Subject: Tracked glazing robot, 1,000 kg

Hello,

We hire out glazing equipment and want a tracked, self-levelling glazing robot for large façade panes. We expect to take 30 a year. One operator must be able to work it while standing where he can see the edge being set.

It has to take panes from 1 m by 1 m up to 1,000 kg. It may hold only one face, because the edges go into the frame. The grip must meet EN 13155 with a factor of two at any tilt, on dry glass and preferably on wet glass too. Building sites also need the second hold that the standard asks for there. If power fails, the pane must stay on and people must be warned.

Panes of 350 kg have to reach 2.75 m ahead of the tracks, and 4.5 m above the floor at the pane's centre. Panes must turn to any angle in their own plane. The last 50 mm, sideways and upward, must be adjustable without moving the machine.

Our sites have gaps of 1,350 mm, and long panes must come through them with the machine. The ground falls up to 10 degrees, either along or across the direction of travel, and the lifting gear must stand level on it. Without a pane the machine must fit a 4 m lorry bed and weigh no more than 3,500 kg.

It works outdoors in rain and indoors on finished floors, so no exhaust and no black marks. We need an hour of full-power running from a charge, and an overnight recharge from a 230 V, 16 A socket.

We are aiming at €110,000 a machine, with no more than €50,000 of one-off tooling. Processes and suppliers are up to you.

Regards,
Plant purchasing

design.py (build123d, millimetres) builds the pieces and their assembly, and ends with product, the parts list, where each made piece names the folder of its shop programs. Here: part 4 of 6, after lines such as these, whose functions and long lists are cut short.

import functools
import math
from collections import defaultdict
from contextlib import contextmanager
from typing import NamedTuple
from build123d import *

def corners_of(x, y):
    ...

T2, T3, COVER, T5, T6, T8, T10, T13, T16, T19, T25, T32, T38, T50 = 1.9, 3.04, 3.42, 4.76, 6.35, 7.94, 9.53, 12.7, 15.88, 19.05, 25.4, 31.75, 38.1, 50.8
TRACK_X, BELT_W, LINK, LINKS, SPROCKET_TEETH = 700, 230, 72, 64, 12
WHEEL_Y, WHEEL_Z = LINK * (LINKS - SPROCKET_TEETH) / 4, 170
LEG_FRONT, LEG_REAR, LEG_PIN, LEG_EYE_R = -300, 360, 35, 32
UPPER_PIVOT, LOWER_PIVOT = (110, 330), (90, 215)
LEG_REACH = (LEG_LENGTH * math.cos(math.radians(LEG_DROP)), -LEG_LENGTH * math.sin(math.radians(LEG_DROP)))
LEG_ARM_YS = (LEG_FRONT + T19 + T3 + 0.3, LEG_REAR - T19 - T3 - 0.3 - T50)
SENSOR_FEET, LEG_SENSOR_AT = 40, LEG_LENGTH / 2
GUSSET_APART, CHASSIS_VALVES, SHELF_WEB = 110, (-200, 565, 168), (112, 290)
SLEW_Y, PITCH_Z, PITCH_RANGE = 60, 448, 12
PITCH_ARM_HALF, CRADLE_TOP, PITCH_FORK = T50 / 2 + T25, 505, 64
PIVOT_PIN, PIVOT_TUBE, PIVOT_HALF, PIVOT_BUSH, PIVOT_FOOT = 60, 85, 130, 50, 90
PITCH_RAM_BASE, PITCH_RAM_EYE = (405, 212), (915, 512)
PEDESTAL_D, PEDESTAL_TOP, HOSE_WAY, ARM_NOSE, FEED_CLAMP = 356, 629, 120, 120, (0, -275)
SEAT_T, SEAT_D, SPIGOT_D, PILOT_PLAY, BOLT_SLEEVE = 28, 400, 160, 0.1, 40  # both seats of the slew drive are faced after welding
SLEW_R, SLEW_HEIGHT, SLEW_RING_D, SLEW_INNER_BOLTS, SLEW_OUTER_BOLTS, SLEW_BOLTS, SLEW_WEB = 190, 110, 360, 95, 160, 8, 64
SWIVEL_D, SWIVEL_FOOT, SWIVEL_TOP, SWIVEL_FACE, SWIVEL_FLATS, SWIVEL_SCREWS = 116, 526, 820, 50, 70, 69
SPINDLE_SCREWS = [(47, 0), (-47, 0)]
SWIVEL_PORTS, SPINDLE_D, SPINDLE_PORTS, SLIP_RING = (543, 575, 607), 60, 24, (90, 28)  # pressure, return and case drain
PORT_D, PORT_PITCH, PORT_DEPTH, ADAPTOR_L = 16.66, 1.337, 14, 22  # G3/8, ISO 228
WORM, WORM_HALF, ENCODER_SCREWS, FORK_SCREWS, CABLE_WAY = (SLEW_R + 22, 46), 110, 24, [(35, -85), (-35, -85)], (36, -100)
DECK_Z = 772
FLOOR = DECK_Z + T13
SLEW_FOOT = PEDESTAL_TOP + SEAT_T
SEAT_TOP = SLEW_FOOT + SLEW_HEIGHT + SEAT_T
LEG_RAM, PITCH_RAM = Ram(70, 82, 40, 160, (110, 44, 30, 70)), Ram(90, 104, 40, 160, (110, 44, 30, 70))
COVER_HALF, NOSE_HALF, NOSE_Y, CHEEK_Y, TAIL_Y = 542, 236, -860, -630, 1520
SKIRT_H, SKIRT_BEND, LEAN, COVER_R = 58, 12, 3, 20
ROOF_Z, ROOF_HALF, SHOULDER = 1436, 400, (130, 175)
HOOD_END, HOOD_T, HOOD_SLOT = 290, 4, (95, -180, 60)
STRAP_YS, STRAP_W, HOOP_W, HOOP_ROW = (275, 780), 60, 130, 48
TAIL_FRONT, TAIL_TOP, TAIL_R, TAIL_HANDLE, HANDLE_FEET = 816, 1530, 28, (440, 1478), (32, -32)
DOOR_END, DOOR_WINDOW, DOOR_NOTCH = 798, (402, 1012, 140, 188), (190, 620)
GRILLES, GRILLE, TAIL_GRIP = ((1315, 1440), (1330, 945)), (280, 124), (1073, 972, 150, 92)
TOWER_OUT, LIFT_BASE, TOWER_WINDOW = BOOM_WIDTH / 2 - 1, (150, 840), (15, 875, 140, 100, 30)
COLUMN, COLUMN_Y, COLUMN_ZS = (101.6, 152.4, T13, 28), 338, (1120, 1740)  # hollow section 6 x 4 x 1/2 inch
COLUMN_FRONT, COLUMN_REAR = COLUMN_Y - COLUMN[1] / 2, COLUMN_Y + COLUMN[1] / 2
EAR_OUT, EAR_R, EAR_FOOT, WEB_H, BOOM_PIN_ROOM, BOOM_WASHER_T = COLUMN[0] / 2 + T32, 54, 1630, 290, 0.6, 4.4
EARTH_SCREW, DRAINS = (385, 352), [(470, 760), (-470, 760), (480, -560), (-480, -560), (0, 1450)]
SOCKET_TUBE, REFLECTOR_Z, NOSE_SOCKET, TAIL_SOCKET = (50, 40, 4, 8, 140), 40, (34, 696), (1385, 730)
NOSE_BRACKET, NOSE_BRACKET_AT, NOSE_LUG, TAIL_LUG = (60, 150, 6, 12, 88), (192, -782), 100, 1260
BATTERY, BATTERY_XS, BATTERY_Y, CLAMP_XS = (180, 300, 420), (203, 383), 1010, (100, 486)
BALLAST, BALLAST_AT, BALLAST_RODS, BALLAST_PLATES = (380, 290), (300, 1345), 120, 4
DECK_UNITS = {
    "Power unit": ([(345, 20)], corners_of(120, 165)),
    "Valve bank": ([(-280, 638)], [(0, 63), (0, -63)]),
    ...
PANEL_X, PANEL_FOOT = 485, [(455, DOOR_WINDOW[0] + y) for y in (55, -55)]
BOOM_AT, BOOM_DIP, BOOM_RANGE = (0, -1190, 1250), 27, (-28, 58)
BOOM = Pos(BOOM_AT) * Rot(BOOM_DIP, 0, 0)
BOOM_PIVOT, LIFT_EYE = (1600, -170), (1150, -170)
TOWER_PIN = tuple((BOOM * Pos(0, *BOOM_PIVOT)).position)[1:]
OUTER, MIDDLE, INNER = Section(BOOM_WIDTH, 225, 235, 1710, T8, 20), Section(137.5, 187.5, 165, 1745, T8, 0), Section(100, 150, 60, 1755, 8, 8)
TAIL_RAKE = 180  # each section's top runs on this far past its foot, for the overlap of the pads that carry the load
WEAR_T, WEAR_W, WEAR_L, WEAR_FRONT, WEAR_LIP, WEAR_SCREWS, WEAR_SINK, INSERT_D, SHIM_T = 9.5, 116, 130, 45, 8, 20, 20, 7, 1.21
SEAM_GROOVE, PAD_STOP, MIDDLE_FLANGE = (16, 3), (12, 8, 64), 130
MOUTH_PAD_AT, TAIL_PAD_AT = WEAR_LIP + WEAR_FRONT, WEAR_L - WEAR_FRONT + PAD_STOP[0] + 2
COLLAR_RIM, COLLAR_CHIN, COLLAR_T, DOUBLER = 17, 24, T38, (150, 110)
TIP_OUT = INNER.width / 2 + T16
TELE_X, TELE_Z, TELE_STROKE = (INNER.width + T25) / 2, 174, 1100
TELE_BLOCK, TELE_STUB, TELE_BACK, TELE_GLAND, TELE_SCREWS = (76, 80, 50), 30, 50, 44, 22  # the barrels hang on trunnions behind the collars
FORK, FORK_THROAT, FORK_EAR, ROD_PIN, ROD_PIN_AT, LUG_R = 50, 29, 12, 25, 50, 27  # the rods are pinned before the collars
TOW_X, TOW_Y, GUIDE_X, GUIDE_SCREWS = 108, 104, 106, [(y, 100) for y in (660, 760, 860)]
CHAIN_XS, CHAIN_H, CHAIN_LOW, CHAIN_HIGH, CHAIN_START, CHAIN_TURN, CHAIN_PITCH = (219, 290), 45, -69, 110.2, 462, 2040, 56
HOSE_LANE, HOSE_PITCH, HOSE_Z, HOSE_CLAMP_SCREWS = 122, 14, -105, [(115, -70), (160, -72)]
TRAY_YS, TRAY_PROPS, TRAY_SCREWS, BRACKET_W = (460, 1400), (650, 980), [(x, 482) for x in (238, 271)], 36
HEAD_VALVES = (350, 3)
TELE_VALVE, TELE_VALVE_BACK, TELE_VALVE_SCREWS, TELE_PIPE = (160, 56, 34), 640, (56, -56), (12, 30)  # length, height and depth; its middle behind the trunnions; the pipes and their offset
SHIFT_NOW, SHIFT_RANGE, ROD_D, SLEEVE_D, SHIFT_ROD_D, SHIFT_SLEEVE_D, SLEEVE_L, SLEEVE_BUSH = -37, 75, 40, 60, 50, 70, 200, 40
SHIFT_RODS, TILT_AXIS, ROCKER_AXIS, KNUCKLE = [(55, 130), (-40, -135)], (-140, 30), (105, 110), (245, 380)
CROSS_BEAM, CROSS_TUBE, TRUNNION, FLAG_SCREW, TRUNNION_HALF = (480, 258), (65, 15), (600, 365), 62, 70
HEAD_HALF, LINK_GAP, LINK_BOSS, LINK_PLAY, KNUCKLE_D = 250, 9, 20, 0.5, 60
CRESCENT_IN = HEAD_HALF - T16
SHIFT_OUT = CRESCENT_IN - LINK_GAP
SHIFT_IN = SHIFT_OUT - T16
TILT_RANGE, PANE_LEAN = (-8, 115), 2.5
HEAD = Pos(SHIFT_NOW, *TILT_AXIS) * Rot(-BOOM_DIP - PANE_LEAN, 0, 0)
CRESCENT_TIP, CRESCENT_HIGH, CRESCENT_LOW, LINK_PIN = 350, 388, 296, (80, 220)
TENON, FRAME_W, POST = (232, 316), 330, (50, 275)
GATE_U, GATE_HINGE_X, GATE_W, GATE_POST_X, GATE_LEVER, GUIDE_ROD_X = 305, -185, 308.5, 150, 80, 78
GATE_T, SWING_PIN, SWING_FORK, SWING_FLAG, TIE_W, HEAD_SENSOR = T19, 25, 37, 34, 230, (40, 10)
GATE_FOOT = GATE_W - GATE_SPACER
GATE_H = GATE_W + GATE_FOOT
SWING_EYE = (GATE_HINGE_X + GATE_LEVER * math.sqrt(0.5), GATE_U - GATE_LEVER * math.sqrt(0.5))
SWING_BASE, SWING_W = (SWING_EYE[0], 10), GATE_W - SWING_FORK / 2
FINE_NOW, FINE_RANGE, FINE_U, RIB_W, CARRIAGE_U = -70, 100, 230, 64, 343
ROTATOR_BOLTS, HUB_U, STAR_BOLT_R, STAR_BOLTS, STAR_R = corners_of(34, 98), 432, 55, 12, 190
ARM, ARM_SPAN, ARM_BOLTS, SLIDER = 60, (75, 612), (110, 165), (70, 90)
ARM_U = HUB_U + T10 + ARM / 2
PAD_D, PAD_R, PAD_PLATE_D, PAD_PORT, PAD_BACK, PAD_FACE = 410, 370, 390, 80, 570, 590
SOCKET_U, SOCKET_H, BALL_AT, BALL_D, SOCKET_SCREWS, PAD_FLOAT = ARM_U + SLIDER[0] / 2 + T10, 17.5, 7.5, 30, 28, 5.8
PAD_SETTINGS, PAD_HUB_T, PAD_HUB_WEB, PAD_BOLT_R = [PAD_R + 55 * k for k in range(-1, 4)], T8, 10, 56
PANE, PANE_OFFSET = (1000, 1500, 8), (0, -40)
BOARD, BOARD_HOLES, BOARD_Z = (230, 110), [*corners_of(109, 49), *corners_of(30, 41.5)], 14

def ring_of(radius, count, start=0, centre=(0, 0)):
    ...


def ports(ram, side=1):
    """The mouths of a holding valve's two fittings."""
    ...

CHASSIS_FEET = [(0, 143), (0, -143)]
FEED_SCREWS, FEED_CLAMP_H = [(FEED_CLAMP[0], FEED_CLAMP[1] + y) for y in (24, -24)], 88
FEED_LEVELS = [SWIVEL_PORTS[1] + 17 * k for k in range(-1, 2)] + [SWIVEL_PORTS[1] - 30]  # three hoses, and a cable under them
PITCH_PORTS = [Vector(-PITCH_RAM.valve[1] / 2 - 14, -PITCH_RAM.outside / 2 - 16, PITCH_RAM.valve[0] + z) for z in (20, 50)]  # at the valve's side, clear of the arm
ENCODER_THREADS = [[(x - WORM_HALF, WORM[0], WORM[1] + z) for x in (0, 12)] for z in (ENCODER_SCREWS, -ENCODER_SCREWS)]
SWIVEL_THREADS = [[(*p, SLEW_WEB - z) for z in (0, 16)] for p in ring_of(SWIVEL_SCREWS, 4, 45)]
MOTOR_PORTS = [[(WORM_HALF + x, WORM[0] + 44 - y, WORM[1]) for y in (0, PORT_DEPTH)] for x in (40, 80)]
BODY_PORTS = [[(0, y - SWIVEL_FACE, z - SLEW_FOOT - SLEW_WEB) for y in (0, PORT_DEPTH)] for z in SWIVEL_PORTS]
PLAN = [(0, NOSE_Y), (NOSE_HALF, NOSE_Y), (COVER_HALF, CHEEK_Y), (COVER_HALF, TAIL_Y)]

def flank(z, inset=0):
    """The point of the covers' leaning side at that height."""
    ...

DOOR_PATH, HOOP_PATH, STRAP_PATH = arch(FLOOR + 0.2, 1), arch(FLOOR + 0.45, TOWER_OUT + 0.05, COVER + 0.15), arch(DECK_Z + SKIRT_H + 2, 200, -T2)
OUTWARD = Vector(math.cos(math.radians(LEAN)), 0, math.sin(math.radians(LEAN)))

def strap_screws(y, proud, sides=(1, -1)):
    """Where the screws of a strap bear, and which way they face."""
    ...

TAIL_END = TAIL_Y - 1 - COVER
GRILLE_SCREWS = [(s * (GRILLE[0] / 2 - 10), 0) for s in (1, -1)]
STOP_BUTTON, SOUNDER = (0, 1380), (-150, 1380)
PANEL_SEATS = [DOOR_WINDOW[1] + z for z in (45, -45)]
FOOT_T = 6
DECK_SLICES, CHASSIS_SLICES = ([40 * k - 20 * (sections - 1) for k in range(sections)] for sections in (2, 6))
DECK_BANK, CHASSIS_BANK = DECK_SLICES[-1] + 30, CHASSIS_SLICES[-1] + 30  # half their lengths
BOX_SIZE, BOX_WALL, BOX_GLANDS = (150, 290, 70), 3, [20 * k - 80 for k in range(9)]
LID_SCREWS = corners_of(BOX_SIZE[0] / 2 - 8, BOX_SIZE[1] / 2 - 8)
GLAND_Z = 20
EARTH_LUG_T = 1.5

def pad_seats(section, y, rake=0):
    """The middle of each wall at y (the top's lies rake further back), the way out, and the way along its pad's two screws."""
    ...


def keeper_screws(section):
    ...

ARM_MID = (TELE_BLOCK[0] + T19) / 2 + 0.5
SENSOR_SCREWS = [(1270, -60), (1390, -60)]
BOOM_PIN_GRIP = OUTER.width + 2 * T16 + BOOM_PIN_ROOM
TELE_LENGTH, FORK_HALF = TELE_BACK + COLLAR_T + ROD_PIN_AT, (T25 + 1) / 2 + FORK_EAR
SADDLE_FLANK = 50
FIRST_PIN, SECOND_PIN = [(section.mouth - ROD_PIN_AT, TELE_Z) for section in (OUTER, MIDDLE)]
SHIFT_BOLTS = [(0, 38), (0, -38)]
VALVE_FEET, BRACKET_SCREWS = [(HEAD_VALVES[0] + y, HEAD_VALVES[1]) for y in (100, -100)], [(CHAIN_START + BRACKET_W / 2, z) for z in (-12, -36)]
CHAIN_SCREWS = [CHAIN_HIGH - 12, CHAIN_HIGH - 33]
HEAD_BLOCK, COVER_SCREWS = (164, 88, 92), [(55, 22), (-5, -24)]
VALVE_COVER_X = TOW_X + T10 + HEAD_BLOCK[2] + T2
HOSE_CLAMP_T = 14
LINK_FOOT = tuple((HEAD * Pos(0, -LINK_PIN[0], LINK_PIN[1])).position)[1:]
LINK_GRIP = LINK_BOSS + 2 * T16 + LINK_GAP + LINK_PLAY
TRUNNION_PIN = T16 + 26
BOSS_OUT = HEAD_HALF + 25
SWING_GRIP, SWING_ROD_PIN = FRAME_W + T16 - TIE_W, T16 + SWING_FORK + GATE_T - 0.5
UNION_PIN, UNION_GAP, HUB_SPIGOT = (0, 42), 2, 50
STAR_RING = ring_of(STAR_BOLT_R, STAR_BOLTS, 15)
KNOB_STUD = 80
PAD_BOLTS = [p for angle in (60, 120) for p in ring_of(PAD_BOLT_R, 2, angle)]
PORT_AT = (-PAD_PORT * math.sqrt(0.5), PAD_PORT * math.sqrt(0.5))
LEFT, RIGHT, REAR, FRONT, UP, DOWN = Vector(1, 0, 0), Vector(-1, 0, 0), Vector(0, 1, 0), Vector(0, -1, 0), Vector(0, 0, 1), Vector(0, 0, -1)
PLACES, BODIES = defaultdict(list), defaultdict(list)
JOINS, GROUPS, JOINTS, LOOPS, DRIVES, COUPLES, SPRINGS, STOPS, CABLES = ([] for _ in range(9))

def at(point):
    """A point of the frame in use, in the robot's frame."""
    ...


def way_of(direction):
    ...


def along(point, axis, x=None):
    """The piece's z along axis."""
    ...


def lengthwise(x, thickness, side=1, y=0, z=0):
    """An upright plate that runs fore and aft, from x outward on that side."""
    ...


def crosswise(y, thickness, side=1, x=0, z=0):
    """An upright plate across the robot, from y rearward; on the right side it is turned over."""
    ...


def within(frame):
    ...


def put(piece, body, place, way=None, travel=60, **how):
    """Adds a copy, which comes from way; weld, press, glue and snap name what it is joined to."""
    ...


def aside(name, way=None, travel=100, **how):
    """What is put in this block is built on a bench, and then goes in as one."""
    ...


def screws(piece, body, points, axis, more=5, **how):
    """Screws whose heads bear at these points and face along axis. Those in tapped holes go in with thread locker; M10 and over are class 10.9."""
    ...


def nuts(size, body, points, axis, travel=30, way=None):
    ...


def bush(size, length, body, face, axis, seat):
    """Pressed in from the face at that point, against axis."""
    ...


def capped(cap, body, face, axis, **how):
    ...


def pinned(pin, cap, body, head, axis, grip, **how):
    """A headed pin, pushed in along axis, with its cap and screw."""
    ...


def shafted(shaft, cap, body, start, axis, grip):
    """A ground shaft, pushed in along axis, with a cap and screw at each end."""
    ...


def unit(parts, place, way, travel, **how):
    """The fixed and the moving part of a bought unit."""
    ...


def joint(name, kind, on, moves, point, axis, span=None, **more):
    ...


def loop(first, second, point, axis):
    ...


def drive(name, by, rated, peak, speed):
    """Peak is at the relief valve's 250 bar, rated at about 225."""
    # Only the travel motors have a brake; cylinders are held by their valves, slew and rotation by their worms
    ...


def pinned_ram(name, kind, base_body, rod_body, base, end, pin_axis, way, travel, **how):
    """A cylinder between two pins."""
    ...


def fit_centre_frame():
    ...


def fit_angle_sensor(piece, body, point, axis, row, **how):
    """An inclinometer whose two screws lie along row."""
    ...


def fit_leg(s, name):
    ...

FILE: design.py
def fit_cradle():
    body, pivot = "cradle", Vector(0, SLEW_Y, PITCH_Z)
    with aside(body, UP, 200):
        core = put("Pitch arm core", body, lengthwise(-T50 / 2, T50))
        sides = [put("Pitch arm side", body, lengthwise(T50 / 2, T25, s), LEFT * s, weld=[core]) for s in (1, -1)]
        arms = [put("Cradle arm", body, lengthwise(PITCH_ARM_HALF, T25, s), LEFT * s, weld=[side]) for s, side in zip((1, -1), sides)]
        plate = put("Cradle plate", body, Pos(0, SLEW_Y, CRADLE_TOP), FRONT, 450, weld=arms)
        wall = put("Pedestal drum", body, Pos(0, SLEW_Y, CRADLE_TOP + T16), UP, 120, weld=[plate, *arms])
        put("Pedestal flange", body, Pos(0, SLEW_Y, PEDESTAL_TOP), UP, weld=[wall, *arms])
        tube = put("Pivot tube", body, along(pivot + RIGHT * (PIVOT_HALF - 0.5), LEFT), LEFT, 2 * PIVOT_HALF, weld=arms)
        for way in (LEFT, RIGHT):
            bush(PIVOT_PIN, PIVOT_BUSH, body, pivot + way * (PIVOT_HALF - 0.5), way, tube)
    pinned("Pivot pin", "Pivot cap", "centre frame", pivot + RIGHT * (PIVOT_HALF + T25), LEFT, 2 * (PIVOT_HALF + T25))
    ram = pinned_ram("pitch ram", "Pitch", "centre frame", body, (0, *PITCH_RAM_BASE), (0, *PITCH_RAM_EYE), LEFT, Vector(0, 0.5, -1).normalized(), 250)
    pinned("Pitch base pin", "Small cap", "centre frame", (PITCH_FORK, *PITCH_RAM_BASE), RIGHT, 2 * PITCH_FORK)
    side = Vector(PITCH_ARM_HALF, *PITCH_RAM_EYE)
    put("Pitch rod pin", body, along((-PITCH_ARM_HALF, *PITCH_RAM_EYE), LEFT), LEFT, 2 * PITCH_ARM_HALF + 10)
    put("Rod flag", body, along(side, LEFT, UP), LEFT, 20)
    screws("Hex bolt M10x25", body, [side + LEFT * T8], LEFT)
    screws("Cap screw M8x20", body, [side + LEFT * T8 + UP * SWING_FLAG], LEFT)
    joint("pitch", "hinge", "centre frame", body, pivot, LEFT, (-PITCH_RANGE, PITCH_RANGE))
    drive("pitch", ram, 43400, 48200, 2)  # 128 kN, pulling, on 378 mm with the deck level
    with within(Pos(0, SLEW_Y, SLEW_FOOT)):
        slew = unit([("Slew housing", body), ("Slew ring", "body")], Pos(), UP, 60)
        screws("Cap screw M16x90", body, [(*p, SLEW_WEB) for p in ring_of(SLEW_INNER_BOLTS, SLEW_BOLTS)], UP)
        put("Slew encoder", body, along((-WORM_HALF, *WORM), RIGHT, UP), RIGHT, 30)
        screws("Cap screw M4x12", body, [Vector(mouth) + RIGHT * 4 for mouth, _ in ENCODER_THREADS], RIGHT)
        unit([("Swivel body", body), ("Swivel spindle", "body")], Pos(0, 0, SLEW_WEB), UP, 250)
        screws("Cap screw M8x20", body, [Vector(mouth) + UP * 8 for mouth, _ in SWIVEL_THREADS], UP)
        for mouth, _ in BODY_PORTS:  # through the hand holes
            put("Hose adaptor", body, along(Vector(mouth) + UP * SLEW_WEB, FRONT, LEFT), FRONT, 20, then=[Vector(0, -40, SWIVEL_PORTS[1] - mouth[2] - SLEW_FOOT - SLEW_WEB), FRONT * 120])
        for mouth, _ in MOTOR_PORTS:
            put("Hose adaptor", body, along(mouth, REAR, LEFT), REAR, 20)
    put("Feed clamp", body, Pos(*FEED_CLAMP, CRADLE_TOP + T16), UP, 20)
    screws("Cap screw M6x100", body, [(*p, CRADLE_TOP + T16 + FEED_CLAMP_H) for p in FEED_SCREWS], UP)
    joint("slew", "hinge", body, "body", (0, SLEW_Y, DECK_Z - 60), UP)  # endless: oil and signals pass through the swivel
    drive("slew", slew, 8500, 9500, 6)


def fit_undercarriage():
    BODIES["left track"] = []
    fit_centre_frame()
    fit_leg(1, "left")
    fit_leg(-1, "right")
    fit_cradle()
    put("Chassis valves", "centre frame", Pos(CHASSIS_VALVES), UP, 150)
    screws("Cap screw M8x14", "centre frame", [Vector(CHASSIS_VALVES) + (*p, FOOT_T) for p in CHASSIS_FEET], UP)


def placed(name, piece):
    return [place * piece for place in PLACES[name]]


def panel_mounted(piece, nut, point, axis, wall):
    """Pushed through a sheet, and held by its ring nut."""
    put(piece, "body", along(point, axis, UP), axis, 60)
    put(nut, "body", along(Vector(point) - axis * wall, -axis), -axis, 50)


def across(s, y=0):
    """A piece that is drawn across the robot; on the right side it is turned round."""
    return along((0, y, 0), FRONT * s, LEFT * s)


def fit_slew_bolts(points):
    for p in points:
        put("Bolt sleeve", "body", Pos(*p, SEAT_TOP), UP, 20)
    screws("Hex bolt M16x100", "body", [(*p, SEAT_TOP + BOLT_SLEEVE) for p in points], UP)


def fit_deck():
    body, inside = "body", TOWER_OUT - T19
    with aside("deck", UP, 100):
        deck = put("Deck", body, Pos(0, 0, DECK_Z))
        seat = put("Slew seat", body, along((0, SLEW_Y, SEAT_TOP), DOWN, RIGHT), UP, weld=[deck])
        skirts = [put("Side skirt", body, Pos(0, 0, DECK_Z), (LEFT + FRONT).normalized(), weld=[deck])]
        skirts.append(put("Side skirt", body, Pos(0, 0, DECK_Z + SKIRT_H) * Rot(0, 180, 0), (RIGHT + FRONT).normalized(), weld=[deck, *skirts]))
        put("Rear skirt", body, crosswise(TAIL_Y, T5, z=DECK_Z), REAR, weld=[deck, *skirts])
        with aside("tower", UP):  # welded and bored in line by itself, lying on the mill's table
            column = put("Tower column", body, Pos(0, COLUMN_Y, COLUMN_ZS[0]))
            put("Column cap", body, Pos(0, COLUMN_Y, COLUMN_ZS[1]), UP, weld=[column])
            ears = [put("Tower ear", body, lengthwise(COLUMN[0] / 2, T32, s), LEFT * s, weld=[column]) for s in (1, -1)]
            webs = [put("Tower web", body, crosswise(y, T13, z=COLUMN_ZS[0] + 10), way, weld=[column]) for y, way in ((COLUMN_FRONT - T13, FRONT), (COLUMN_REAR, REAR))]
            towers = [put("Tower plate", body, lengthwise(inside, T19, s), LEFT * s, weld=[*webs, deck, seat]) for s in (1, -1)]
        hoops, cheek = [], (Vector(*PLAN[2]) - Vector(*PLAN[1])).normalized()
        for s, tower, skirt in zip((1, -1), towers, skirts):
            for rib in ("Front rib", "Rear rib"):
                put(rib, body, lengthwise(inside, T19, s), UP, weld=[deck, tower])
            put("Battery frame", body, Pos(s * sum(CLAMP_XS) / 2, BATTERY_Y, FLOOR), UP, weld=[deck])
            put("Cover hoop", body, across(s, STRAP_YS[0]), UP, 500, weld=[deck, tower])
            hoops.append(put("Cover hoop", body, across(s, STRAP_YS[1]), UP, 100, weld=[deck]))
            corners = [(Vector(s * COVER_HALF, *TAIL_SOCKET), Vector(s * COVER_HALF, TAIL_LUG, DECK_Z), LEFT * s)]
            if s > 0:  # the nose has its bracket on the left only
                put("Nose bracket", body, Pos(*NOSE_BRACKET_AT, DECK_Z - NOSE_BRACKET[4]), DOWN, weld=[deck])
                corners.append((Vector(*PLAN[1], NOSE_SOCKET[1]) + cheek * NOSE_SOCKET[0], Vector(*PLAN[1], DECK_Z) + cheek * NOSE_LUG, cheek.cross(UP)))
            for foot, lug, out in corners:
                socket = along(foot + out * (1 + T5 + SOCKET_TUBE[1] / 2), UP, out.cross(UP))
                put("Lashing lug", body, along(lug - out * (T13 + 6), out, UP.cross(out)), DOWN, weld=[deck])
                put("Corner socket", body, socket, out, weld=[skirt])
                put("Reflector", body, along((socket * Pos(0, SOCKET_TUBE[1] / 2, REFLECTOR_Z)).position, out), out, 20)
        put("Hoop bridge", body, Pos(0, STRAP_YS[1], HOOP_PATH[-1][1] - T6), UP, weld=hoops)
        for s, tower, ear in zip((1, -1), towers, ears):
            bush(50, 30, body, (EAR_OUT if s > 0 else -COLUMN[0] / 2, *TOWER_PIN), LEFT, ear)
            put("Window grommet", body, along((s * TOWER_OUT, *TOWER_WINDOW[:2]), LEFT * s, REAR), LEFT * s, 30, glue=[tower])
    bolts = ring_of(SLEW_OUTER_BOLTS, SLEW_BOLTS, 0, (0, SLEW_Y))
    by_the_pin = [p for p in bolts if abs(p[1] - LIFT_BASE[0]) < 50]  # these go in after the lift cylinder's base pin
    fit_slew_bolts([p for p in bolts if p not in by_the_pin])
    put("Swivel fork", body, Pos(0, SLEW_Y, SEAT_TOP), UP, 30)
    screws("Cap screw M8x16", body, [(x, SLEW_Y + y, SEAT_TOP + T6) for x, y in FORK_SCREWS], UP)
    screws("Cap screw M8x20", body, [(x, SLEW_Y + y, SEAT_TOP + T6) for x, y in SPINDLE_SCREWS], UP)
    base, end = Vector(0, *LIFT_BASE), (BOOM * Pos(0, *LIFT_EYE)).position
    ram = pinned_ram("lift ram", "Lift", body, "outer boom", base, end, LEFT, (end - base).normalized(), 900)
    pinned("Lift base pin", "Large cap", body, base + RIGHT * TOWER_OUT, LEFT, 2 * TOWER_OUT)
    fit_slew_bolts(by_the_pin)
    drive("lift", ram, 61800, 68700, 3)  # 159 kN on 432 mm with the boom level; half of that at the top


def fit_under_covers():
    body = "body"
    for s in (1, -1):
        for k in range(BALLAST_PLATES):
            put("Ballast plate", body, Pos(s * BALLAST_AT[0], BALLAST_AT[1], FLOOR + k * T50), UP, 250)
        for x in (BALLAST_RODS, -BALLAST_RODS):
            top = Vector(s * BALLAST_AT[0] + x, BALLAST_AT[1], FLOOR + BALLAST_PLATES * T50)
            put("Washer", body, Pos(top), UP, 10)
            screws("Hex bolt M12x220", body, [top + UP * 2.5], UP)
        for x in BATTERY_XS:
            put("Battery", body, Pos(s * x, BATTERY_Y, FLOOR), UP, 300)
        screws("Threaded rod M10x470", body, [(s * x, BATTERY_Y, DECK_Z + 457) for x in CLAMP_XS], UP)
        nuts(10, body, [(s * x, BATTERY_Y, DECK_Z) for x in CLAMP_XS], DOWN)
        put("Battery clamp", body, Pos(s * sum(CLAMP_XS) / 2, BATTERY_Y, FLOOR + BATTERY[2]), UP, 40)
        nuts(10, body, [(s * x, BATTERY_Y, FLOOR + BATTERY[2] + T10) for x in CLAMP_XS], UP)
    for s, instruments in ((1, ("Isolator", "Charging inlet")), (-1, ("Vacuum gauge", "Vacuum gauge"))):
        with aside(f"panel {s}", UP, 20, then=[REAR * 100, UP * 700]):
            put("Switch panel", body, across(s, DOOR_WINDOW[0]))
            for piece, z in zip(instruments, PANEL_SEATS):
                panel_mounted(piece, "Instrument nut", (s * PANEL_X, DOOR_WINDOW[0], z), LEFT * s, T3)
        screws("Cap screw M8x16", body, [(s * x, y, FLOOR + T3) for x, y in PANEL_FOOT], UP)
    under_the_hoop = [REAR * 60, UP * 700]
    for name, (middles, foot) in DECK_UNITS.items():
        then = under_the_hoop if name == "Control box" else ()
        for x, y in middles:
            put(name, body, Pos(x, y, FLOOR), UP, 120, then=then)
            screws("Cap screw M8x16", body, [(x + u, y + v, FLOOR + FOOT_T) for u, v in foot], UP, 80 if then else 5, then=then)
    put("Earth lug", body, Pos(*EARTH_SCREW, FLOOR) * Rot(0, 0, 90), UP, 10)
    screws("Cap screw M8x14", body, [(*EARTH_SCREW, FLOOR + EARTH_LUG_T)], UP)
    with within(Pos(*DECK_UNITS["Control box"][0][0], FLOOR)):
        put("Controller board", body, Pos(0, 0, BOARD_Z) * Rot(0, 0, 90), UP, 80)
        screws("Cap screw M3x8", body, [(x, y, BOARD_Z + 1.6) for y, x in BOARD_HOLES], UP)
        put("Control box lid", body, Pos(0, 0, BOX_SIZE[2]), UP, 20, then=under_the_hoop)
        screws("Cap screw M4x12", body, [(*p, BOX_SIZE[2] + 4) for p in LID_SCREWS], UP, then=under_the_hoop)

def fit_covers():
    body = "body"
    put("Hood", body, Pos(), UP, 1100)
    for s, door in ((1, "Left door"), (-1, "Right door")):
        with aside(door.lower(), UP, 700):
            sheet = put(door, body, across(s))
            put("Edge trim", body, along((0, 0, ROOF_Z - COVER / 2), UP * s, LEFT * s), (RIGHT * s + FRONT).normalized(), 30, glue=[sheet])
        for y, proud in zip(STRAP_YS, (HOOD_T - COVER + 0.1, 0)):
            put("Cover strap", body, Pos(s * proud, 0, proud) * across(s, y), (LEFT * s + UP).normalized())
            for point, axis in strap_screws(y, T2, [s]):
                screws("Button screw M6x12", body, [point + axis * proud * axis.dot(LEFT * s + UP)], axis)
    with aside("tail cover", UP, 800):
        shell = put("Tail shell", body, across(1))
        put("Tail back", body, crosswise(TAIL_END, COVER), REAR, weld=[shell])
        put("Tail front", body, crosswise(TAIL_FRONT - COVER, COVER), FRONT, weld=[shell])
        for s in (1, -1):
            x, z = s * TAIL_HANDLE[0], TAIL_HANDLE[1]
            put("Cover handle", body, along((x, TAIL_FRONT - COVER, z), FRONT, UP), FRONT, 20)
            screws("Button screw M6x12", body, [(x, TAIL_FRONT, z + foot) for foot in HANDLE_FEET], REAR)
        on_flank = lambda y, z: along((flank(z)[0], y, z), OUTWARD, REAR)
        for place in (on_flank(*p) for p in GRILLES):
            put("Vent grille", body, place, OUTWARD, 20)
            screws("Button screw M6x14", body, [(place * Pos(*p, T2)).position for p in GRILLE_SCREWS], OUTWARD)
            nuts(6, body, [(place * Pos(*p, -COVER)).position for p in GRILLE_SCREWS], -OUTWARD, 15)
        put("Recessed grip", body, on_flank(*TAIL_GRIP[:2]), OUTWARD, 40, snap=[shell])
        for piece, (x, z) in (("Stop button", STOP_BUTTON), ("Alarm sounder", SOUNDER)):
            panel_mounted(piece, "Button nut", (x, TAIL_END + COVER, z), REAR, COVER)
    for point, axis in strap_screws(STRAP_YS[1] + HOOP_ROW, 0)[:4]:
        screws("Button screw M6x12", body, [point], axis)


def fit_tail_pads(section, body, walls):
    """walls: the copies on which the four pads lie."""
    for (face, out, row), wall in zip(pad_seats(section, section.tail - TAIL_PAD_AT, TAIL_RAKE), walls):
        for y in (-WEAR_FRONT - PAD_STOP[0] / 2 - 0.2, WEAR_L - WEAR_FRONT + PAD_STOP[0] / 2 + 0.2):
            put("Pad stop", body, along(face + REAR * y, -row, REAR), out, 15, weld=[wall])
        put("Pad shim", body, along(face, out, -row), out, 15)
        put("Tail pad", body, along(face + out * SHIM_T, REAR, row), out, 15)
        head = face + out * (SHIM_T + WEAR_T - (WEAR_SINK - 2.24 * 6) / 2)
        screws("Sunk screw M6x14", body, [head + row * WEAR_SCREWS, head - row * WEAR_SCREWS], out)


def drawn_out(*bodies):
    return {name: way_of(FRONT * 400) for body in bodies for name in BODIES[body]}


def fit_mouth_pads(section, body, keeper, shifted, screw, doubler=0):
    """Slipped in at the mouth while the sections inside are drawn out."""
    for k, (face, out, row) in enumerate(pad_seats(section, section.mouth + MOUTH_PAD_AT), 1):
        seats, back = [face + row * WEAR_SCREWS, face - row * WEAR_SCREWS], -out * (section.wall + SHIM_T)
        with aside(f"{body} pad {k}", FRONT, 160, aside=shifted):
            pad = put("Mouth pad", body, along(face + back, REAR, -row))
            for seat in seats:
                put("Brass insert", body, along(seat + back, out), out, 15, press=[pad])  # set with heat
            put("Pad shim", body, along(face + back, out, -row), out, 15)
        screws(screw, body, [seat + out * doubler for seat in seats], out, aside=shifted)
    put(keeper, body, crosswise(section.mouth - T10, T10), DOWN, 200, aside=shifted)
    screws("Hex bolt M8x25", body, [(x, section.mouth - T10, z) for x, z in keeper_screws(section)], FRONT, aside=shifted)


def fit_telescope_ram(stage, section, x, on, moves, shifted):
    """On trunnions at one end and a pin at the other."""
    name, back = f"{stage} telescope ram", Vector(x, section.mouth + COLLAR_T, TELE_Z)
    base, end, out = back + REAR * TELE_BACK, Vector(x, section.mouth - ROD_PIN_AT, TELE_Z), Vector(x, 0, 0).normalized()
    with aside(name, REAR, 150):
        ram = pinned_ram(name, "Telescope", on, moves, base, end, LEFT, None, None)
        flank = base + REAR * TELE_VALVE_BACK + out * SADDLE_FLANK
        put("Telescope valve", f"{name} barrel", along(flank, out, UP.cross(out)), out, 20)
        screws("Cap screw M8x45", f"{name} barrel", [flank + out * TELE_VALVE[2] + REAR * u for u in TELE_VALVE_SCREWS], out)
        for way in (LEFT, RIGHT):
            with aside(f"{name} arm {way.X:+.0f}", way, 30):
                arm = put("Trunnion arm", on, along(back + way * (ARM_MID - T19 / 2), way, REAR))
                bush(TELE_STUB, 15, on, base + way * (ARM_MID + 7.5), way, arm)
    screws("Cap screw M10x60", on, [back + (u, -COLLAR_T, w) for u, w in corners_of(ARM_MID, TELE_SCREWS)], FRONT, aside=shifted)
    side = end + out * FORK_HALF
    put("Rod pin", f"{name} rod", along(end - out * FORK_HALF, out), out)
    put("Rod flag", f"{name} rod", along(side, out, REAR), out, 20)
    screws("Hex bolt M10x25", f"{name} rod", [side + out * T8], out)
    screws("Cap screw M8x20", f"{name} rod", [side + out * T8 + REAR * SWING_FLAG], out)
    joint(f"{stage} stage", "slide", on, moves, (0, section.mouth, 0), FRONT, (0, TELE_STROKE))
    # Rated for pulling. Running out, a port relief valve in the deck's valve bank stops the push at 37 kN, so that dry pads stall the boom.
    drive(f"{stage} stage", ram, 41800, 46500, 48)


def fit_inner_boom():
    body = "inner boom"
    tube = put("Inner tube", body, across(1))
    cheeks = [put(cheek, body, lengthwise(INNER.width / 2, T16, s), LEFT * s, weld=[tube]) for cheek, s in (("Anchor cheek", 1), ("Tip cheek", -1))]
    put("Lug boss", body, along((TIP_OUT, *SECOND_PIN), LEFT), LEFT, weld=cheeks[:1])
    sleeves = [put("Shift sleeve", body, along((-SLEEVE_L / 2, *p), LEFT), LEFT, SLEEVE_L, weld=cheeks) for p in SHIFT_RODS]
    spacer = put("Tow spacer", body, along((TIP_OUT, TOW_Y, 0), LEFT, REAR), LEFT, weld=cheeks[:1])
    put("Tow arm", body, lengthwise(TOW_X, T10), LEFT, weld=[spacer])
    for sleeve, p in zip(sleeves, SHIFT_RODS):
        for way in (LEFT, RIGHT):
            bush(SHIFT_ROD_D, SLEEVE_BUSH, body, Vector(0, *p) + way * SLEEVE_L / 2, way, sleeve)
    fit_tail_pads(INNER, body, [tube] * 4)
    ram = unit([("Shift barrel", body), ("Shift rod", "shift frame")], along((0, 0, 0), LEFT, REAR), LEFT, 220)
    screws("Cap screw M10x30", body, [(TIP_OUT + 14, *p) for p in SHIFT_BOLTS], LEFT)
    drive("shift", ram, 17000, 19000, 10)
    put("Head valve block", body, along((TOW_X + T10, *HEAD_VALVES), LEFT, REAR), LEFT)
    screws("Cap screw M8x16", body, [(TOW_X + T10 + FOOT_T, *p) for p in VALVE_FEET], LEFT)
    put("Chain bracket", body, across(1, BRACKET_SCREWS[0][0]), LEFT)
    screws("Cap screw M8x16", body, [(TOW_X + T10 + T6, *p) for p in BRACKET_SCREWS], LEFT)
    put("Valve cover", body, across(1), FRONT, 250)
    screws("Button screw M6x12", body, [(VALVE_COVER_X, HEAD_VALVES[0] - y, HEAD_VALVES[1] + z) for y, z in COVER_SCREWS], LEFT)


def fit_middle_boom():
    body = "middle boom"
    bottom = put("Middle bottom", body, along((0, 0, -MIDDLE.height / 2), UP, REAR))
    webs = [put("Middle web", body, lengthwise(MIDDLE.width / 2 - MIDDLE.wall, MIDDLE.wall, s), UP, weld=[bottom]) for s in (1, -1)]
    top = put("Middle top", body, along((0, 0, MIDDLE.height / 2 - MIDDLE.wall), UP, REAR), UP, weld=webs)
    collar = put("Middle collar", body, crosswise(MIDDLE.mouth, COLLAR_T), FRONT, weld=[top, bottom, *webs])
    put("Rod lug", body, lengthwise(TELE_X - T25 / 2, T25, -1), UP, weld=[collar, top])
    put("Guide arm", body, lengthwise(GUIDE_X, T10), LEFT, weld=[collar])
    fit_tail_pads(MIDDLE, body, [top, bottom, *webs])
    put("Chain guide", body, across(1), LEFT)
    screws("Button screw M8x12", body, [(GUIDE_X + T10 + T3, *p) for p in GUIDE_SCREWS], LEFT)
    with aside("inner boom", FRONT, INNER.tail + TAIL_RAKE):
        fit_inner_boom()
    shifted = drawn_out("inner boom", "shift frame")
    fit_mouth_pads(MIDDLE, body, "Middle keeper", shifted, "Hex bolt M6x16")
    fit_telescope_ram("second", MIDDLE, TELE_X, body, "inner boom", shifted)


def fit_boom():
    body = "outer boom"
    with aside("boom", UP, 300):
        halves = [put("Outer top channel", body, across(1))]
        halves.append(put("Outer channel", body, along((0, 0, 0), FRONT, RIGHT), DOWN, weld=halves))
        collar = put("Outer collar", body, crosswise(OUTER.mouth, COLLAR_T), FRONT, weld=halves)
        for (face, out, _), walls in zip(pad_seats(OUTER, OUTER.mouth + COLLAR_T), (halves[:1], halves[1:], halves, halves)):
            put("Mouth doubler", body, along(face, out, REAR), out, 15, weld=[collar, *walls])
        for s in (1, -1):
            put("Boom cheek", body, lengthwise(OUTER.width / 2, T16, s), LEFT * s, weld=halves[1:])
        props = [put("Tray prop", body, crosswise(y, T6), LEFT, weld=halves[1:]) for y in TRAY_PROPS]
        put("Chain tray", body, across(1), UP, weld=props)
        for y in TRAY_PROPS:
            put("Hose clamp", body, crosswise(y - HOSE_CLAMP_T, HOSE_CLAMP_T), FRONT, 20)
            screws("Cap screw M6x20", body, [(x, y - HOSE_CLAMP_T, z) for x, z in HOSE_CLAMP_SCREWS], FRONT)
        put("Boom sensor", body, along((-OUTER.width / 2 - T16, sum(y for y, _ in SENSOR_SCREWS) / 2, SENSOR_SCREWS[0][1]), RIGHT, REAR), RIGHT)
        screws("Cap screw M8x16", body, [(-OUTER.width / 2 - T16 - FOOT_T, *p) for p in SENSOR_SCREWS], RIGHT)
        with aside("middle boom", FRONT, MIDDLE.tail + TAIL_RAKE):
            fit_middle_boom()
        shifted = drawn_out("middle boom", "inner boom", "shift frame", "second telescope ram barrel", "second telescope ram rod")
        fit_mouth_pads(OUTER, body, "Outer keeper", shifted, "Hex bolt M6x20", T5)
        fit_telescope_ram("first", OUTER, -TELE_X, body, "middle boom", shifted)
        unit([("Chain fixed run", body), ("Chain moving run", "inner boom")], along((CHAIN_XS[0], 0, 0), LEFT, REAR), REAR, 1600)
        screws("Button screw M6x10", body, [(*p, CHAIN_LOW - T3) for p in TRAY_SCREWS], DOWN)
        screws("Button screw M6x12", "inner boom", [(CHAIN_XS[1] + T6, BRACKET_SCREWS[0][0], z) for z in CHAIN_SCREWS], LEFT)
    for way in (LEFT, RIGHT):
        put("Boom washer", "body", along(Vector(0, *BOOM_PIVOT) + way * EAR_OUT, way), DOWN, 130)
    for pivot in (BOOM_PIVOT, LIFT_EYE):
        pinned("Boom pin", "Large cap", body, (OUTER.width / 2 + T16, *pivot), RIGHT, BOOM_PIN_GRIP)
    joint("lift", "hinge", "body", body, (0, *BOOM_PIVOT), RIGHT, [angle + BOOM_DIP for angle in BOOM_RANGE])


def towards(start, end):
    return (Vector(0, *end) - Vector(0, *start)).normalized()


def flat(s, x, thickness, start, end):
    """A plate on that side, from x outward, whose own x runs from start to end."""
    return along((x if s > 0 else -x - thickness, *start), LEFT, towards(start, end))


def fit_shift_frame():
    body = "shift frame"
    with aside("shift weldment", UP, 500):
        beam = put("Cross beam", body, along((-SHIFT_OUT - 3, *CROSS_BEAM), LEFT))
        for s in (1, -1):
            put("Trunnion lug", body, flat(s, TRUNNION_HALF + 1, T16, TRUNNION, CROSS_BEAM), LEFT * s, 200, weld=[beam])
            plate = put("Shift plate", body, lengthwise(SHIFT_IN, T16, s), LEFT * s, weld=[beam])
            put("Link boss", body, along((s * SHIFT_IN, *ROCKER_AXIS), RIGHT * s), RIGHT * s, weld=[plate])
            put("Beam plug", body, along((s * (SHIFT_OUT + 3), *CROSS_BEAM), LEFT * s), LEFT * s, 20, press=[beam])
            bush(ROD_D, 15, body, (SHIFT_OUT if s > 0 else -SHIFT_IN, *TILT_AXIS), LEFT, plate)
    for rod in SHIFT_RODS:
        shafted("Shift guide rod", "Rod cap", body, (-SHIFT_OUT, *rod), LEFT, 2 * SHIFT_OUT)
    screws("Sunk screw M12x35", body, [(SHIFT_OUT, 0, 0)], LEFT)
    joint("shift", "slide", "inner boom", body, (0, 0, 0), LEFT, (-SHIFT_RANGE - SHIFT_NOW, SHIFT_RANGE - SHIFT_NOW))


def fit_tilt_linkage():
    frame, body, lug_out = "shift frame", "rockers", TRUNNION_HALF + 1 + T16
    with aside("tilt linkage", UP, 400):
        bar = put("Knuckle bar", body, along((0, *KNUCKLE), LEFT))
        ram = pinned_ram("tilt ram", "Tilt", frame, body, (0, *TRUNNION), (0, *KNUCKLE), LEFT, LEFT, 320)
        for s in (1, -1):
            rocker = put("Rocker", body, flat(s, CRESCENT_IN, T16, ROCKER_AXIS, KNUCKLE), LEFT * s, press=[bar])
            bush(30, 15, body, (HEAD_HALF if s > 0 else -CRESCENT_IN, *ROCKER_AXIS), LEFT, rocker)
    for s, side in ((1, "left"), (-1, "right")):
        out, link = LEFT * s, f"{side} link"
        put("Link spacer", frame, along((s * (SHIFT_OUT + 0.5), *ROCKER_AXIS), out), Vector(0, 1, -1).normalized(), 100)
        pinned("Link pin", "Small cap", frame, (s * (HEAD_HALF + LINK_PLAY), *ROCKER_AXIS), -out, LINK_GRIP, then=[UP * 600])
        put("Trunnion pin", frame, along((s * (lug_out - TRUNNION_PIN), *TRUNNION), out), out)
        put("Pin flag", frame, flat(s, lug_out, T8, TRUNNION, CROSS_BEAM), out, 20)
        screws("Hex bolt M10x25", frame, [(s * (lug_out + T8), *TRUNNION)], out)
        screws("Cap screw M8x20", frame, [Vector(s * (lug_out + T8), *TRUNNION) + towards(TRUNNION, CROSS_BEAM) * FLAG_SCREW], out)
        put("Link spacer", body, along((s * (HEAD_HALF + 0.5), *KNUCKLE), out), out)
        with aside(link, out):
            plate = put("Curved link", link, flat(s, HEAD_HALF + LINK_GAP, T16, LINK_FOOT, KNUCKLE))
            for end in (LINK_FOOT, KNUCKLE):
                bush(30, 15, link, (s * (HEAD_HALF + LINK_GAP) + T16 * (s > 0), *end), LEFT, plate)
        capped("Small cap", body, Vector(s * (HEAD_HALF + LINK_GAP + T16 + 0.3), *KNUCKLE), out)
        put("Link spacer", "head", along((s * (HEAD_HALF + 0.5), *LINK_FOOT), out), FRONT, 100)
        pinned("Link pin", "Small cap", "head", (s * (HEAD_HALF + LINK_GAP + T16 + LINK_PLAY), *LINK_FOOT), -out, LINK_GRIP)
        joint(link, "hinge", "head", link, (s * HEAD_HALF, *LINK_FOOT), LEFT)
        loop(link, body, (s * HEAD_HALF, *KNUCKLE), LEFT)
    joint(body, "hinge", frame, body, (0, *ROCKER_AXIS), LEFT)
    drive("tilt", ram, 7200, 8000, 4)  # 86 kN, pulling, on the 93 mm that the linkage leaves at the end of its range


def level(w, x=0, u=0):
    """A plate of the head that is drawn from below, from w downward."""
    return along((x, -u, w), DOWN, LEFT)


CROSS = along((0, 0, FINE_NOW), FRONT, LEFT)  # z runs forward along the rotator's axis
ARMS = [Rot(0, 0, 45 + 90 * k) for k in range(4)]
KNOB_SIDES = [REAR, FRONT, REAR, FRONT]  # each arm's setting holes and its slider's knob face the upright centre line of the pane


def fit_rotator():
    body = "pad cross"
    rotator = unit([("Rotator housing", "carriage"), ("Rotator ring", body)], Pos(0, 0, CARRIAGE_U + T16), UP, 40)
    screws("Cap screw M12x35", "carriage", [(*p, CARRIAGE_U) for p in ROTATOR_BOLTS], DOWN)
    put("Rear star", body, Pos(0, 0, HUB_U), UP)
    put("Hub spacer", body, Pos(0, 0, HUB_U + T10), UP)
    screws("Cap screw M8x14", "carriage", [(*UNION_PIN, CARRIAGE_U)], DOWN)
    unit([("Union body", "carriage"), ("Union spindle", body)], Pos(0, 0, CARRIAGE_U), DOWN, 220)
    screws("Set screw M8x25", body, [(0, 44.98, ARM_U)], REAR)
    for turn, side in zip(ARMS, KNOB_SIDES):
        put("Pad arm", body, turn * along((ARM_SPAN[0], 0, ARM_U), LEFT, -side), UP)
        for r in ARM_BOLTS:
            put("Crush sleeve", body, turn * Pos(r, 0, HUB_U + T10), UP, ARM + 10)
    posts = ring_of(ARM_BOLTS[1], len(ARMS))
    for p in posts:
        put("Sling post", body, Pos(*p, HUB_U + T10), UP, 20)
    put("Front star", body, Pos(0, 0, HUB_U + T10 + ARM), UP)
    face = HUB_U + 2 * T10 + ARM
    screws("Hex bolt M10x100", body, [(*p, face) for p in STAR_RING], UP)
    screws("Hex bolt M10x80", body, [(*p, face) for r in ARM_BOLTS for p in ring_of(r, len(ARMS), 45)], UP)
    screws("Hex bolt M10x80", body, [(*p, face) for p in posts], UP)
    joint("rotation", "hinge", "carriage", body, (0, 0, HUB_U), UP)
    drive("rotation", rotator, 1400, 1750, 9)


def fit_carriage():
    body, rods = "carriage", [Vector(s * GUIDE_ROD_X, -GATE_U, 0) for s in (1, -1)]
    plate = put("Carriage plate", body, CROSS * Pos(0, 0, CARRIAGE_U))
    ribs = [put(rib, body, level(FINE_NOW + w), REAR, weld=[plate]) for rib, w in (("Upper rib", RIB_W + T13), ("Lower rib", -RIB_W))]
    sleeves = [put("Lift sleeve", body, Pos(p + UP * (FINE_NOW - SLEEVE_L / 2)), UP, SLEEVE_L, weld=ribs) for p in rods]
    for sleeve, p in zip(sleeves, rods):
        for way in (UP, DOWN):
            bush(ROD_D, SLEEVE_BUSH, body, p + UP * FINE_NOW + way * SLEEVE_L / 2, way, sleeve)
    with within(CROSS):
        fit_rotator()
    for p in rods:
        put("Lift guide rod", "gate", Pos(p + DOWN * GATE_FOOT), UP, GATE_H)
    ram = unit([("Fine lift barrel", "gate"), ("Fine lift rod", body)], along((0, -FINE_U, GATE_W), DOWN, LEFT), REAR, 80)
    screws("Hex bolt M12x35", body, [(0, -FINE_U, FINE_NOW - RIB_W - T16)], DOWN)
    joint("fine lift", "slide", "gate", body, (0, -GATE_U, FINE_NOW), UP, (-FINE_RANGE - FINE_NOW, FINE_RANGE - FINE_NOW))
    drive("fine lift", ram, 33100, 36800, 10)  # pulling; 1000 kg take 16 kN on the lined bushes, and 27 if their friction rose to 0.25


def fit_gate():
    body, hinge = "gate", Vector(GATE_HINGE_X, -GATE_U, 0)
    base, end = (Vector(x, -u, SWING_W) for x, u in (SWING_BASE, SWING_EYE))
    top, bottom = UP * (GATE_W + GATE_T), DOWN * (GATE_FOOT + GATE_T)
    with aside("gate frame", FRONT, 200):
        plates = [put("Lower gate plate", body, level(-GATE_FOOT))]
        posts = [put(piece, body, Pos(x, -GATE_U, -GATE_FOOT), UP, weld=plates) for piece, x in (("Hinge tube", GATE_HINGE_X), ("Gate post", GATE_POST_X))]
        put("Swing lever", body, along(hinge + UP * (GATE_W - SWING_FORK - T16), UP, (1, 1, 0)), UP, 100, weld=posts[:1])
        plates.append(put("Upper gate plate", body, along((0, 0, GATE_W), UP, RIGHT), UP, weld=posts))
        for plate, face, way in zip(plates, (bottom, top), (DOWN, UP)):
            bush(35, 15, body, hinge + face, way, plate)
        with aside("lift carriage", FRONT, 200):
            fit_carriage()
        for s in (1, -1):
            put("Rod shim", body, Pos(s * GUIDE_ROD_X, -GATE_U, GATE_W - T2), FRONT, 80)
        for face, way in ((top, UP), (bottom, DOWN)):
            screws("Sunk screw M12x35", body, [Vector(s * GUIDE_ROD_X, -GATE_U, 0) + face for s in (1, -1)], way)
        screws("Sunk screw M12x35", body, [(0, -FINE_U, GATE_W + GATE_T)], UP)
    put("Gate spacer", "head", Pos(hinge + DOWN * FRAME_W), FRONT, 90)
    for face, way in ((top, UP), (bottom, DOWN)):
        put("Gate washer", body, along(hinge + face, way), FRONT, 90)
    shafted("Gate pin", "Small cap", "head", hinge + UP * (FRAME_W + T16), DOWN, 2 * (FRAME_W + T16))
    ram = pinned_ram("swing ram", "Swing", "head", body, base, end, UP, REAR, 400)
    foot, inward, clear = Vector(end.X, end.Y, GATE_W - SWING_FORK - T16), Vector(-1, -1, 0).normalized(), {"then": [REAR * 500]}
    put("Swing rod pin", body, along(foot + UP * SWING_ROD_PIN, DOWN), DOWN, 120, **clear)
    put("Swing flag", body, along(foot, DOWN, inward), DOWN, 70, **clear)
    screws("Hex bolt M10x25", body, [foot + DOWN * T8], DOWN, 70, **clear)
    screws("Cap screw M8x20", body, [foot + DOWN * T8 + inward * SWING_FLAG], DOWN, 70, **clear)
    pinned("Swing base pin", "Small cap", "head", (base.X, base.Y, FRAME_W + T16), DOWN, SWING_GRIP)
    joint("swing", "hinge", "head", body, hinge, DOWN, (0, 90))
    drive("swing", ram, 3050, 3400, 5)  # 60 kN, pulling, on 57 mm at either end


def fit_head_frame():
    body = "head"
    with aside("head frame", FRONT, 400):
        members = [put("Lower member", body, level(-FRAME_W))]
        post = put("Frame post", body, Pos(CRESCENT_IN - POST[0] / 2, -POST[1], -FRAME_W), UP, weld=members)
        members.append(put("Upper member", body, level(FRAME_W + T16), UP, weld=[post]))
        for s in (1, -1):
            crescent = put("Crescent", body, lengthwise(CRESCENT_IN, T16, s), LEFT * s, weld=members)
            put("Tilt boss", body, along((s * (SHIFT_OUT + 0.5), 0, 0), LEFT * s), LEFT * s, weld=[crescent])
            put("Link boss", body, along((s * CRESCENT_IN, -LINK_PIN[0], LINK_PIN[1]), RIGHT * s), RIGHT * s, weld=[crescent])
            if s > 0:
                members.append(put("Swing tie", body, level(TIE_W + T16), REAR, weld=[crescent]))
        fit_angle_sensor("Head sensor", body, (HEAD_SENSOR[0], -HEAD_SENSOR[1], TIE_W + T16), UP, LEFT)
        fit_gate()
    shafted("Tilt shaft", "Rod cap", body, (-BOSS_OUT, 0, 0), LEFT, 2 * BOSS_OUT)
    joint("tilt", "hinge", "shift frame", body, (0, 0, 0), LEFT, TILT_RANGE)  # the controller, by head and boom sensors, allows the last 20 degrees only with the boom raised or run out


def fit_pads():
    body = "pad cross"
    for k, (turn, side) in enumerate(zip(ARMS, KNOB_SIDES), 1):
        with within(turn * Pos(PAD_R, 0, 0)):
            pad = f"pad {k}"
            with aside(f"slider {k}", LEFT, 300):
                slider = put("Pad slider", body, along((0, 0, ARM_U), LEFT, side))
                put("Slider seat", body, Pos(0, 0, SOCKET_U - T10), UP, weld=[slider])
                put("Knob boss", body, along(UP * ARM_U + side * SLIDER[0] / 2, side), side, weld=[slider])
            put("Star knob", body, along(UP * ARM_U - side * (ARM / 2 - 4), side), side, KNOB_STUD)
            stem = put("Ball stem", pad, Pos(0, 0, SOCKET_U + BALL_AT), UP)
            socket = put("Ball socket", body, Pos(0, 0, SOCKET_U), UP, 70)
            screws("Cap screw M8x14", body, [(x, 0, SOCKET_U + 6) for x in (SOCKET_SCREWS, -SOCKET_SCREWS)], UP)
            spring = put("Pad spring", body, Pos(0, 0, SOCKET_U + SOCKET_H), UP)
            with aside(f"hub {k}", UP, 30):
                flange = put("Pad flange", pad, Pos(0, 0, PAD_BACK - PAD_HUB_T))
                put("Pad hub", pad, along((0, 0, PAD_BACK), DOWN, LEFT), DOWN, 20, weld=[flange])
            screws("Sunk screw M10x25", pad, [(0, 0, PAD_BACK - 0.3)], UP)
            with aside(pad, UP):
                plate = put("Pad plate", pad, Pos(0, 0, PAD_BACK))
                put("Pad rubber", pad, Pos(0, 0, PAD_BACK), UP, 30, glue=[plate])
                put("Pad coupling", pad, along((*PORT_AT, PAD_BACK), DOWN, RIGHT), DOWN, 15)
            for side in (REAR, FRONT):
                screws("Cap screw M6x16", pad, [(x, y, PAD_BACK - PAD_HUB_T) for x, y in PAD_BOLTS if y * side.Y > 0], DOWN, then=[side * 700])
            # The stem also rocks some degrees on its ball; only its float is listed
            joint(pad, "slide", body, pad, (0, 0, SOCKET_U + BALL_AT), DOWN, (0, PAD_FLOAT))
            STOPS.extend({"joint": pad, "at": end, "between": [stem, other]} for end, other in ((0, socket), (PAD_FLOAT, slider)))
            SPRINGS.append({"copy": spring, "from": [body, at((0, 0, SOCKET_U + SOCKET_H))], "to": [pad, at((0, 0, PAD_BACK - PAD_HUB_T))]})
    put("Pane", body, Pos(*PANE_OFFSET, PAD_FACE), UP)


def fit_upper_works():
    fit_deck()
    fit_under_covers()
    fit_covers()
    with within(BOOM):
        fit_boom()
        with within(Pos(SHIFT_NOW, 0, 0)):
            fit_shift_frame()
        with within(HEAD):
            fit_head_frame()
        with within(Pos(SHIFT_NOW, 0, 0)):
            fit_tilt_linkage()
        with within(HEAD * CROSS):
            fit_pads()


# ---------------------------------------------------------------- hoses and cables

def on(body, *corners, frame=Location()):
    return [(body, (frame * Pos(Vector(corner))).position) for corner in corners]


def on_boom(body, *corners):
    return on(body, *corners, frame=BOOM)


def on_head(body, *corners):
    return on(body, *corners, frame=BOOM * HEAD)


def on_deck(name, *corners, copy=0):
    return on("body", *corners, frame=Pos(*DECK_UNITS[name][0][copy], FLOOR))


def into(piece, ram, line, body, copy=0, side=1, lead=55):
    """The last stretch of a hose, into a fitting of a cylinder."""
    mouth = ports(ram, side)[line]
    return on(body, mouth + (0, side * lead, 0), mouth, frame=PLACES[piece][copy])


def lay(d, finish, *runs, bend=4):
    """Round the corners of these runs, at a radius of bend diameters where there is room."""
    bodies, points = zip(*(corner for run in runs for corner in run))
    legs = [b - a for a, b in zip(points, points[1:])]
    room = [0.49 * leg.length for leg in legs]
    for end in (0, -1):
        room[end] = max(room[end], min(0.9 * legs[end].length, 3.2 * d))
    marks = [(bodies[0], points[0], legs[0])]
    for k, (body, corner, before, after) in enumerate(zip(bodies[1:], points[1:], legs, legs[1:])):
        reach = min(max(bend * d * math.tan(math.radians(before.get_angle(after)) / 2), d), *room[k:k + 2])
        marks += [(body, corner - before.normalized() * reach, before), (body, corner + after.normalized() * reach, after)]
    marks.append((bodies[-1], points[-1], legs[-1]))
    CABLES.append({"d": d, "finish": finish, "through": [[body, [round(v, 2) for v in p], [round(v, 4) for v in way.normalized()]] for body, p, way in marks]})


HOSE, HEAD_HOSE, VACUUM_HOSE, PAD_HOSE, MAIN_LEAD, LEAD, BLACK, RED = 13, 10, 12, 8, 14, 7, "black rubber", "red rubber"
COIL_START, COIL_R, COIL_PITCH, COIL_TURNS = 160, 26, 10, 6
TELE_LOOP = [(-55, 1330, 232), (-35, 1435, 400), (-15, 1550, 490), (0, 1605, 410), (5, 1510, 268), (5, 1360, 215), (20, 1260, 232)]


def from_bank(section, line, height):
    x, y = 22 * (1 - 2 * line), DECK_SLICES[section]
    return on_deck("Valve bank", (x, y, 140), (x, y, height))


def on_chassis_valves(*corners):
    return on("centre frame", *corners, frame=Pos(CHASSIS_VALVES))


def from_chassis_valves(section, line, height):
    x, y = 22 * (1 - 2 * line), CHASSIS_SLICES[section]
    return on_chassis_valves((x, y, 140), (x, y, height))


def from_controller(side, gland, height):
    y, out = BOX_GLANDS[gland], BOX_SIZE[0] / 2 + 42
    return on_deck("Control box", (side * BOARD[1] / 2, y, GLAND_Z), (side * out, y, GLAND_Z), (side * out, y, height))


def lay_swivel_feed():
    """Pressure and return from the power unit's manifold, and the drain to the top of its tank: through the tower's window into the spindle."""
    front, left, right = ring_of(SPINDLE_PORTS, 3, -90, (0, SLEW_Y))
    for line, (x, y) in enumerate((left, front)):
        z, lane = SWIVEL_TOP + 44, 185 - 45 * line
        lay(HOSE, BLACK, on_deck("Power unit", (-75, -165 - 30 * line, z - FLOOR)), on("body", (lane, -145 - 30 * line, z), (lane, y, z), (x, y, z), (x, y, SWIVEL_TOP)))
    z = SWIVEL_TOP + 70
    lay(HOSE, BLACK, on_deck("Power unit", (-70, 0, 376), (-70, 0, 430)), on("body", (190, 20, FLOOR + 430), (190, 20, z), (*right, z), (*right, SWIVEL_TOP)))

def round_the_pedestal(k, x):
    """Out of the front hand hole, through the feed clamp, round the left side in a loop for the pitch, and across behind the centre frame to x."""
    z, y, layer = FEED_LEVELS[k], FEED_CLAMP[1], sorted(FEED_LEVELS).index(FEED_LEVELS[k])
    lane, behind, low = 236 - 16 * layer, LEG_REAR + 14, 328 + 15 * layer
    return [*on("cradle", (0, -95, z), (0, -150, z), (-70, -190, z), (-70, y, z), (105, y, z), (175, -205, z - 55), (222, -90, z - 95)),
            *on("centre frame", (226, 100, z - 80), (lane, 290, z - 65), (lane, behind, z - 75), (lane - 10, behind, low), (x, behind, low))]


def lay_undercarriage():
    face, bank_x, behind = SLEW_Y - SWIVEL_FACE, CHASSIS_VALVES[0], LEG_REAR - CHASSIS_VALVES[1] + 14
    for k, port in enumerate(SWIVEL_PORTS):
        x = 30 - 30 * k
        lay(HOSE, BLACK, on("cradle", (0, face - ADAPTOR_L, port), (0, -50, port)), round_the_pedestal(k, bank_x + x), on_chassis_valves((x, behind, 50), (x, -CHASSIS_BANK, 50)))
    for line in (0, 1):
        ram, rise = lambda name, copy: into("Leg barrel", LEG_RAM, line, f"{name} leg ram barrel", copy, -1, 80), 16 * line
        motor = lambda s, name: on(f"{name} track", *[(s * (TRACK_X - 173), WHEEL_Y - y, WHEEL_Z + 32 * line - 16) for y in (170, 40)])
        lay(HOSE, BLACK, from_chassis_valves(0, line, 205 + rise), on("centre frame", (-110, LEG_REAR + 30, 345 + rise), (310 - rise, LEG_REAR + 30, 345 + rise), (405, 320, 460 + 3 * rise)), ram("left", 0))
        lay(HOSE, BLACK, from_chassis_valves(1, line, 335 - rise), on("centre frame", (-410, 330, 520 - 3 * rise)), ram("right", 1))
        lay(HOSE, BLACK, from_chassis_valves(2, line, 235 + rise), on("pitch ram barrel", PITCH_PORTS[line] + RIGHT * 70, PITCH_PORTS[line], frame=PLACES["Pitch barrel"][0]))
        x, y, z = Vector(MOTOR_PORTS[line][0]) + (0, SLEW_Y + ADAPTOR_L, SLEW_FOOT)
        lay(HOSE, BLACK, from_chassis_valves(3, line, 395), on("cradle", (-150 - rise, 470 + 2 * rise, 660), (x, y + 75 + rise, z), (x, y, z)), bend=8)
        lay(HOSE, BLACK, from_chassis_valves(4, line, 265 - rise), on("centre frame", (-440, 650 + rise, 430 - rise)), on("right track", (-500, 700 + rise, 260 + rise)), motor(-1, "right"), bend=8)
        lay(HOSE, BLACK, from_chassis_valves(5, line, 215 + rise), on("centre frame", (-160, 790 + rise, 330), (-80, 790 + rise, 235 + rise)), on("left track", (420, 730, 215 + rise)), motor(1, "left"), bend=8)
    for s, name, way in ((1, "left", (0, 840, 230)), (-1, "right", (-330, 810, 400))):  # the travel motors' case drains
        lay(HEAD_HOSE, BLACK, on(f"{name} track", *[(s * (TRACK_X - 173), WHEEL_Y, WHEEL_Z + z) for z in (35, 130)]), on("centre frame", way),
            on_chassis_valves((s * 22, CHASSIS_BANK + 70, 50), (s * 22, CHASSIS_BANK, 50)), bend=8)
    # From the slip ring to the chassis valves, to the slew encoder, and along each front arm to its sensor
    port, side, worm = SWIVEL_FOOT + 10, math.sqrt((SWIVEL_D / 2) ** 2 - CABLE_WAY[0] ** 2), (SLEW_Y + WORM[0], SLEW_FOOT + WORM[1])
    lay(8, BLACK, on("cradle", (-22, face, port), (-22, -55, port)), round_the_pedestal(3, -90)[:-1], on("centre frame", (-90, LEG_REAR + 14, 328)), on_chassis_valves((60, behind, 115), (40, behind + 20, 95), (40, -CHASSIS_BANK, 95)))
    lay(LEAD, BLACK, on("cradle", (0, SLEW_Y + SWIVEL_D / 2, port + 45), (0, 300, port + 45), (0, 300, 625), (-WORM_HALF - 100, 300, 625), (-WORM_HALF - 100, *worm), (-WORM_HALF - 48, *worm)))
    for s, name in ((1, "left"), (-1, "right")):
        x, y = s * CABLE_WAY[0], SLEW_Y + CABLE_WAY[1]
        arm = along((s * UPPER_PIVOT[0], LEG_ARM_YS[0] + T50, UPPER_PIVOT[1]), REAR, (s * LEG_REACH[0], 0, LEG_REACH[1]))
        lay(LEAD, BLACK, on("cradle", (x, SLEW_Y - side, port + 10), (x, y, port + 10), (x, y, 405)), on("centre frame", (s * 180, y - 50, 405)),
            on(f"{name} front arm", (70, 0, 120), (70, 0, 23), (LEG_SENSOR_AT - 28, 0, 23), frame=arm))


BOOM_LOOPS = [(360, 398, 1710), (360, 410, 1725), (378, 530, 1810), (400, 640, 1880), (385, 610, 1860)]  # where each lane leaves the roof, its bulge, and its turn behind the boom's pin


def up_to_the_boom(lane, s=1):
    """Out through the doors' notch, and in one of three loops to the boom's foot."""
    x, (foot, bulge, turn) = s * (HOSE_LANE + HOSE_PITCH * lane), BOOM_LOOPS[lane if s > 0 else 3]
    return [*on("body", (x, 505, 1270), (x, foot + 20, 1350), (x, foot, ROOF_Z + 25), (x, (foot + 3 * bulge) / 4, 1550), (x, bulge, 1665)), *on_boom("outer boom", (x, turn, -235), (x, turn - 45, HOSE_Z), (x, 1600, HOSE_Z))]
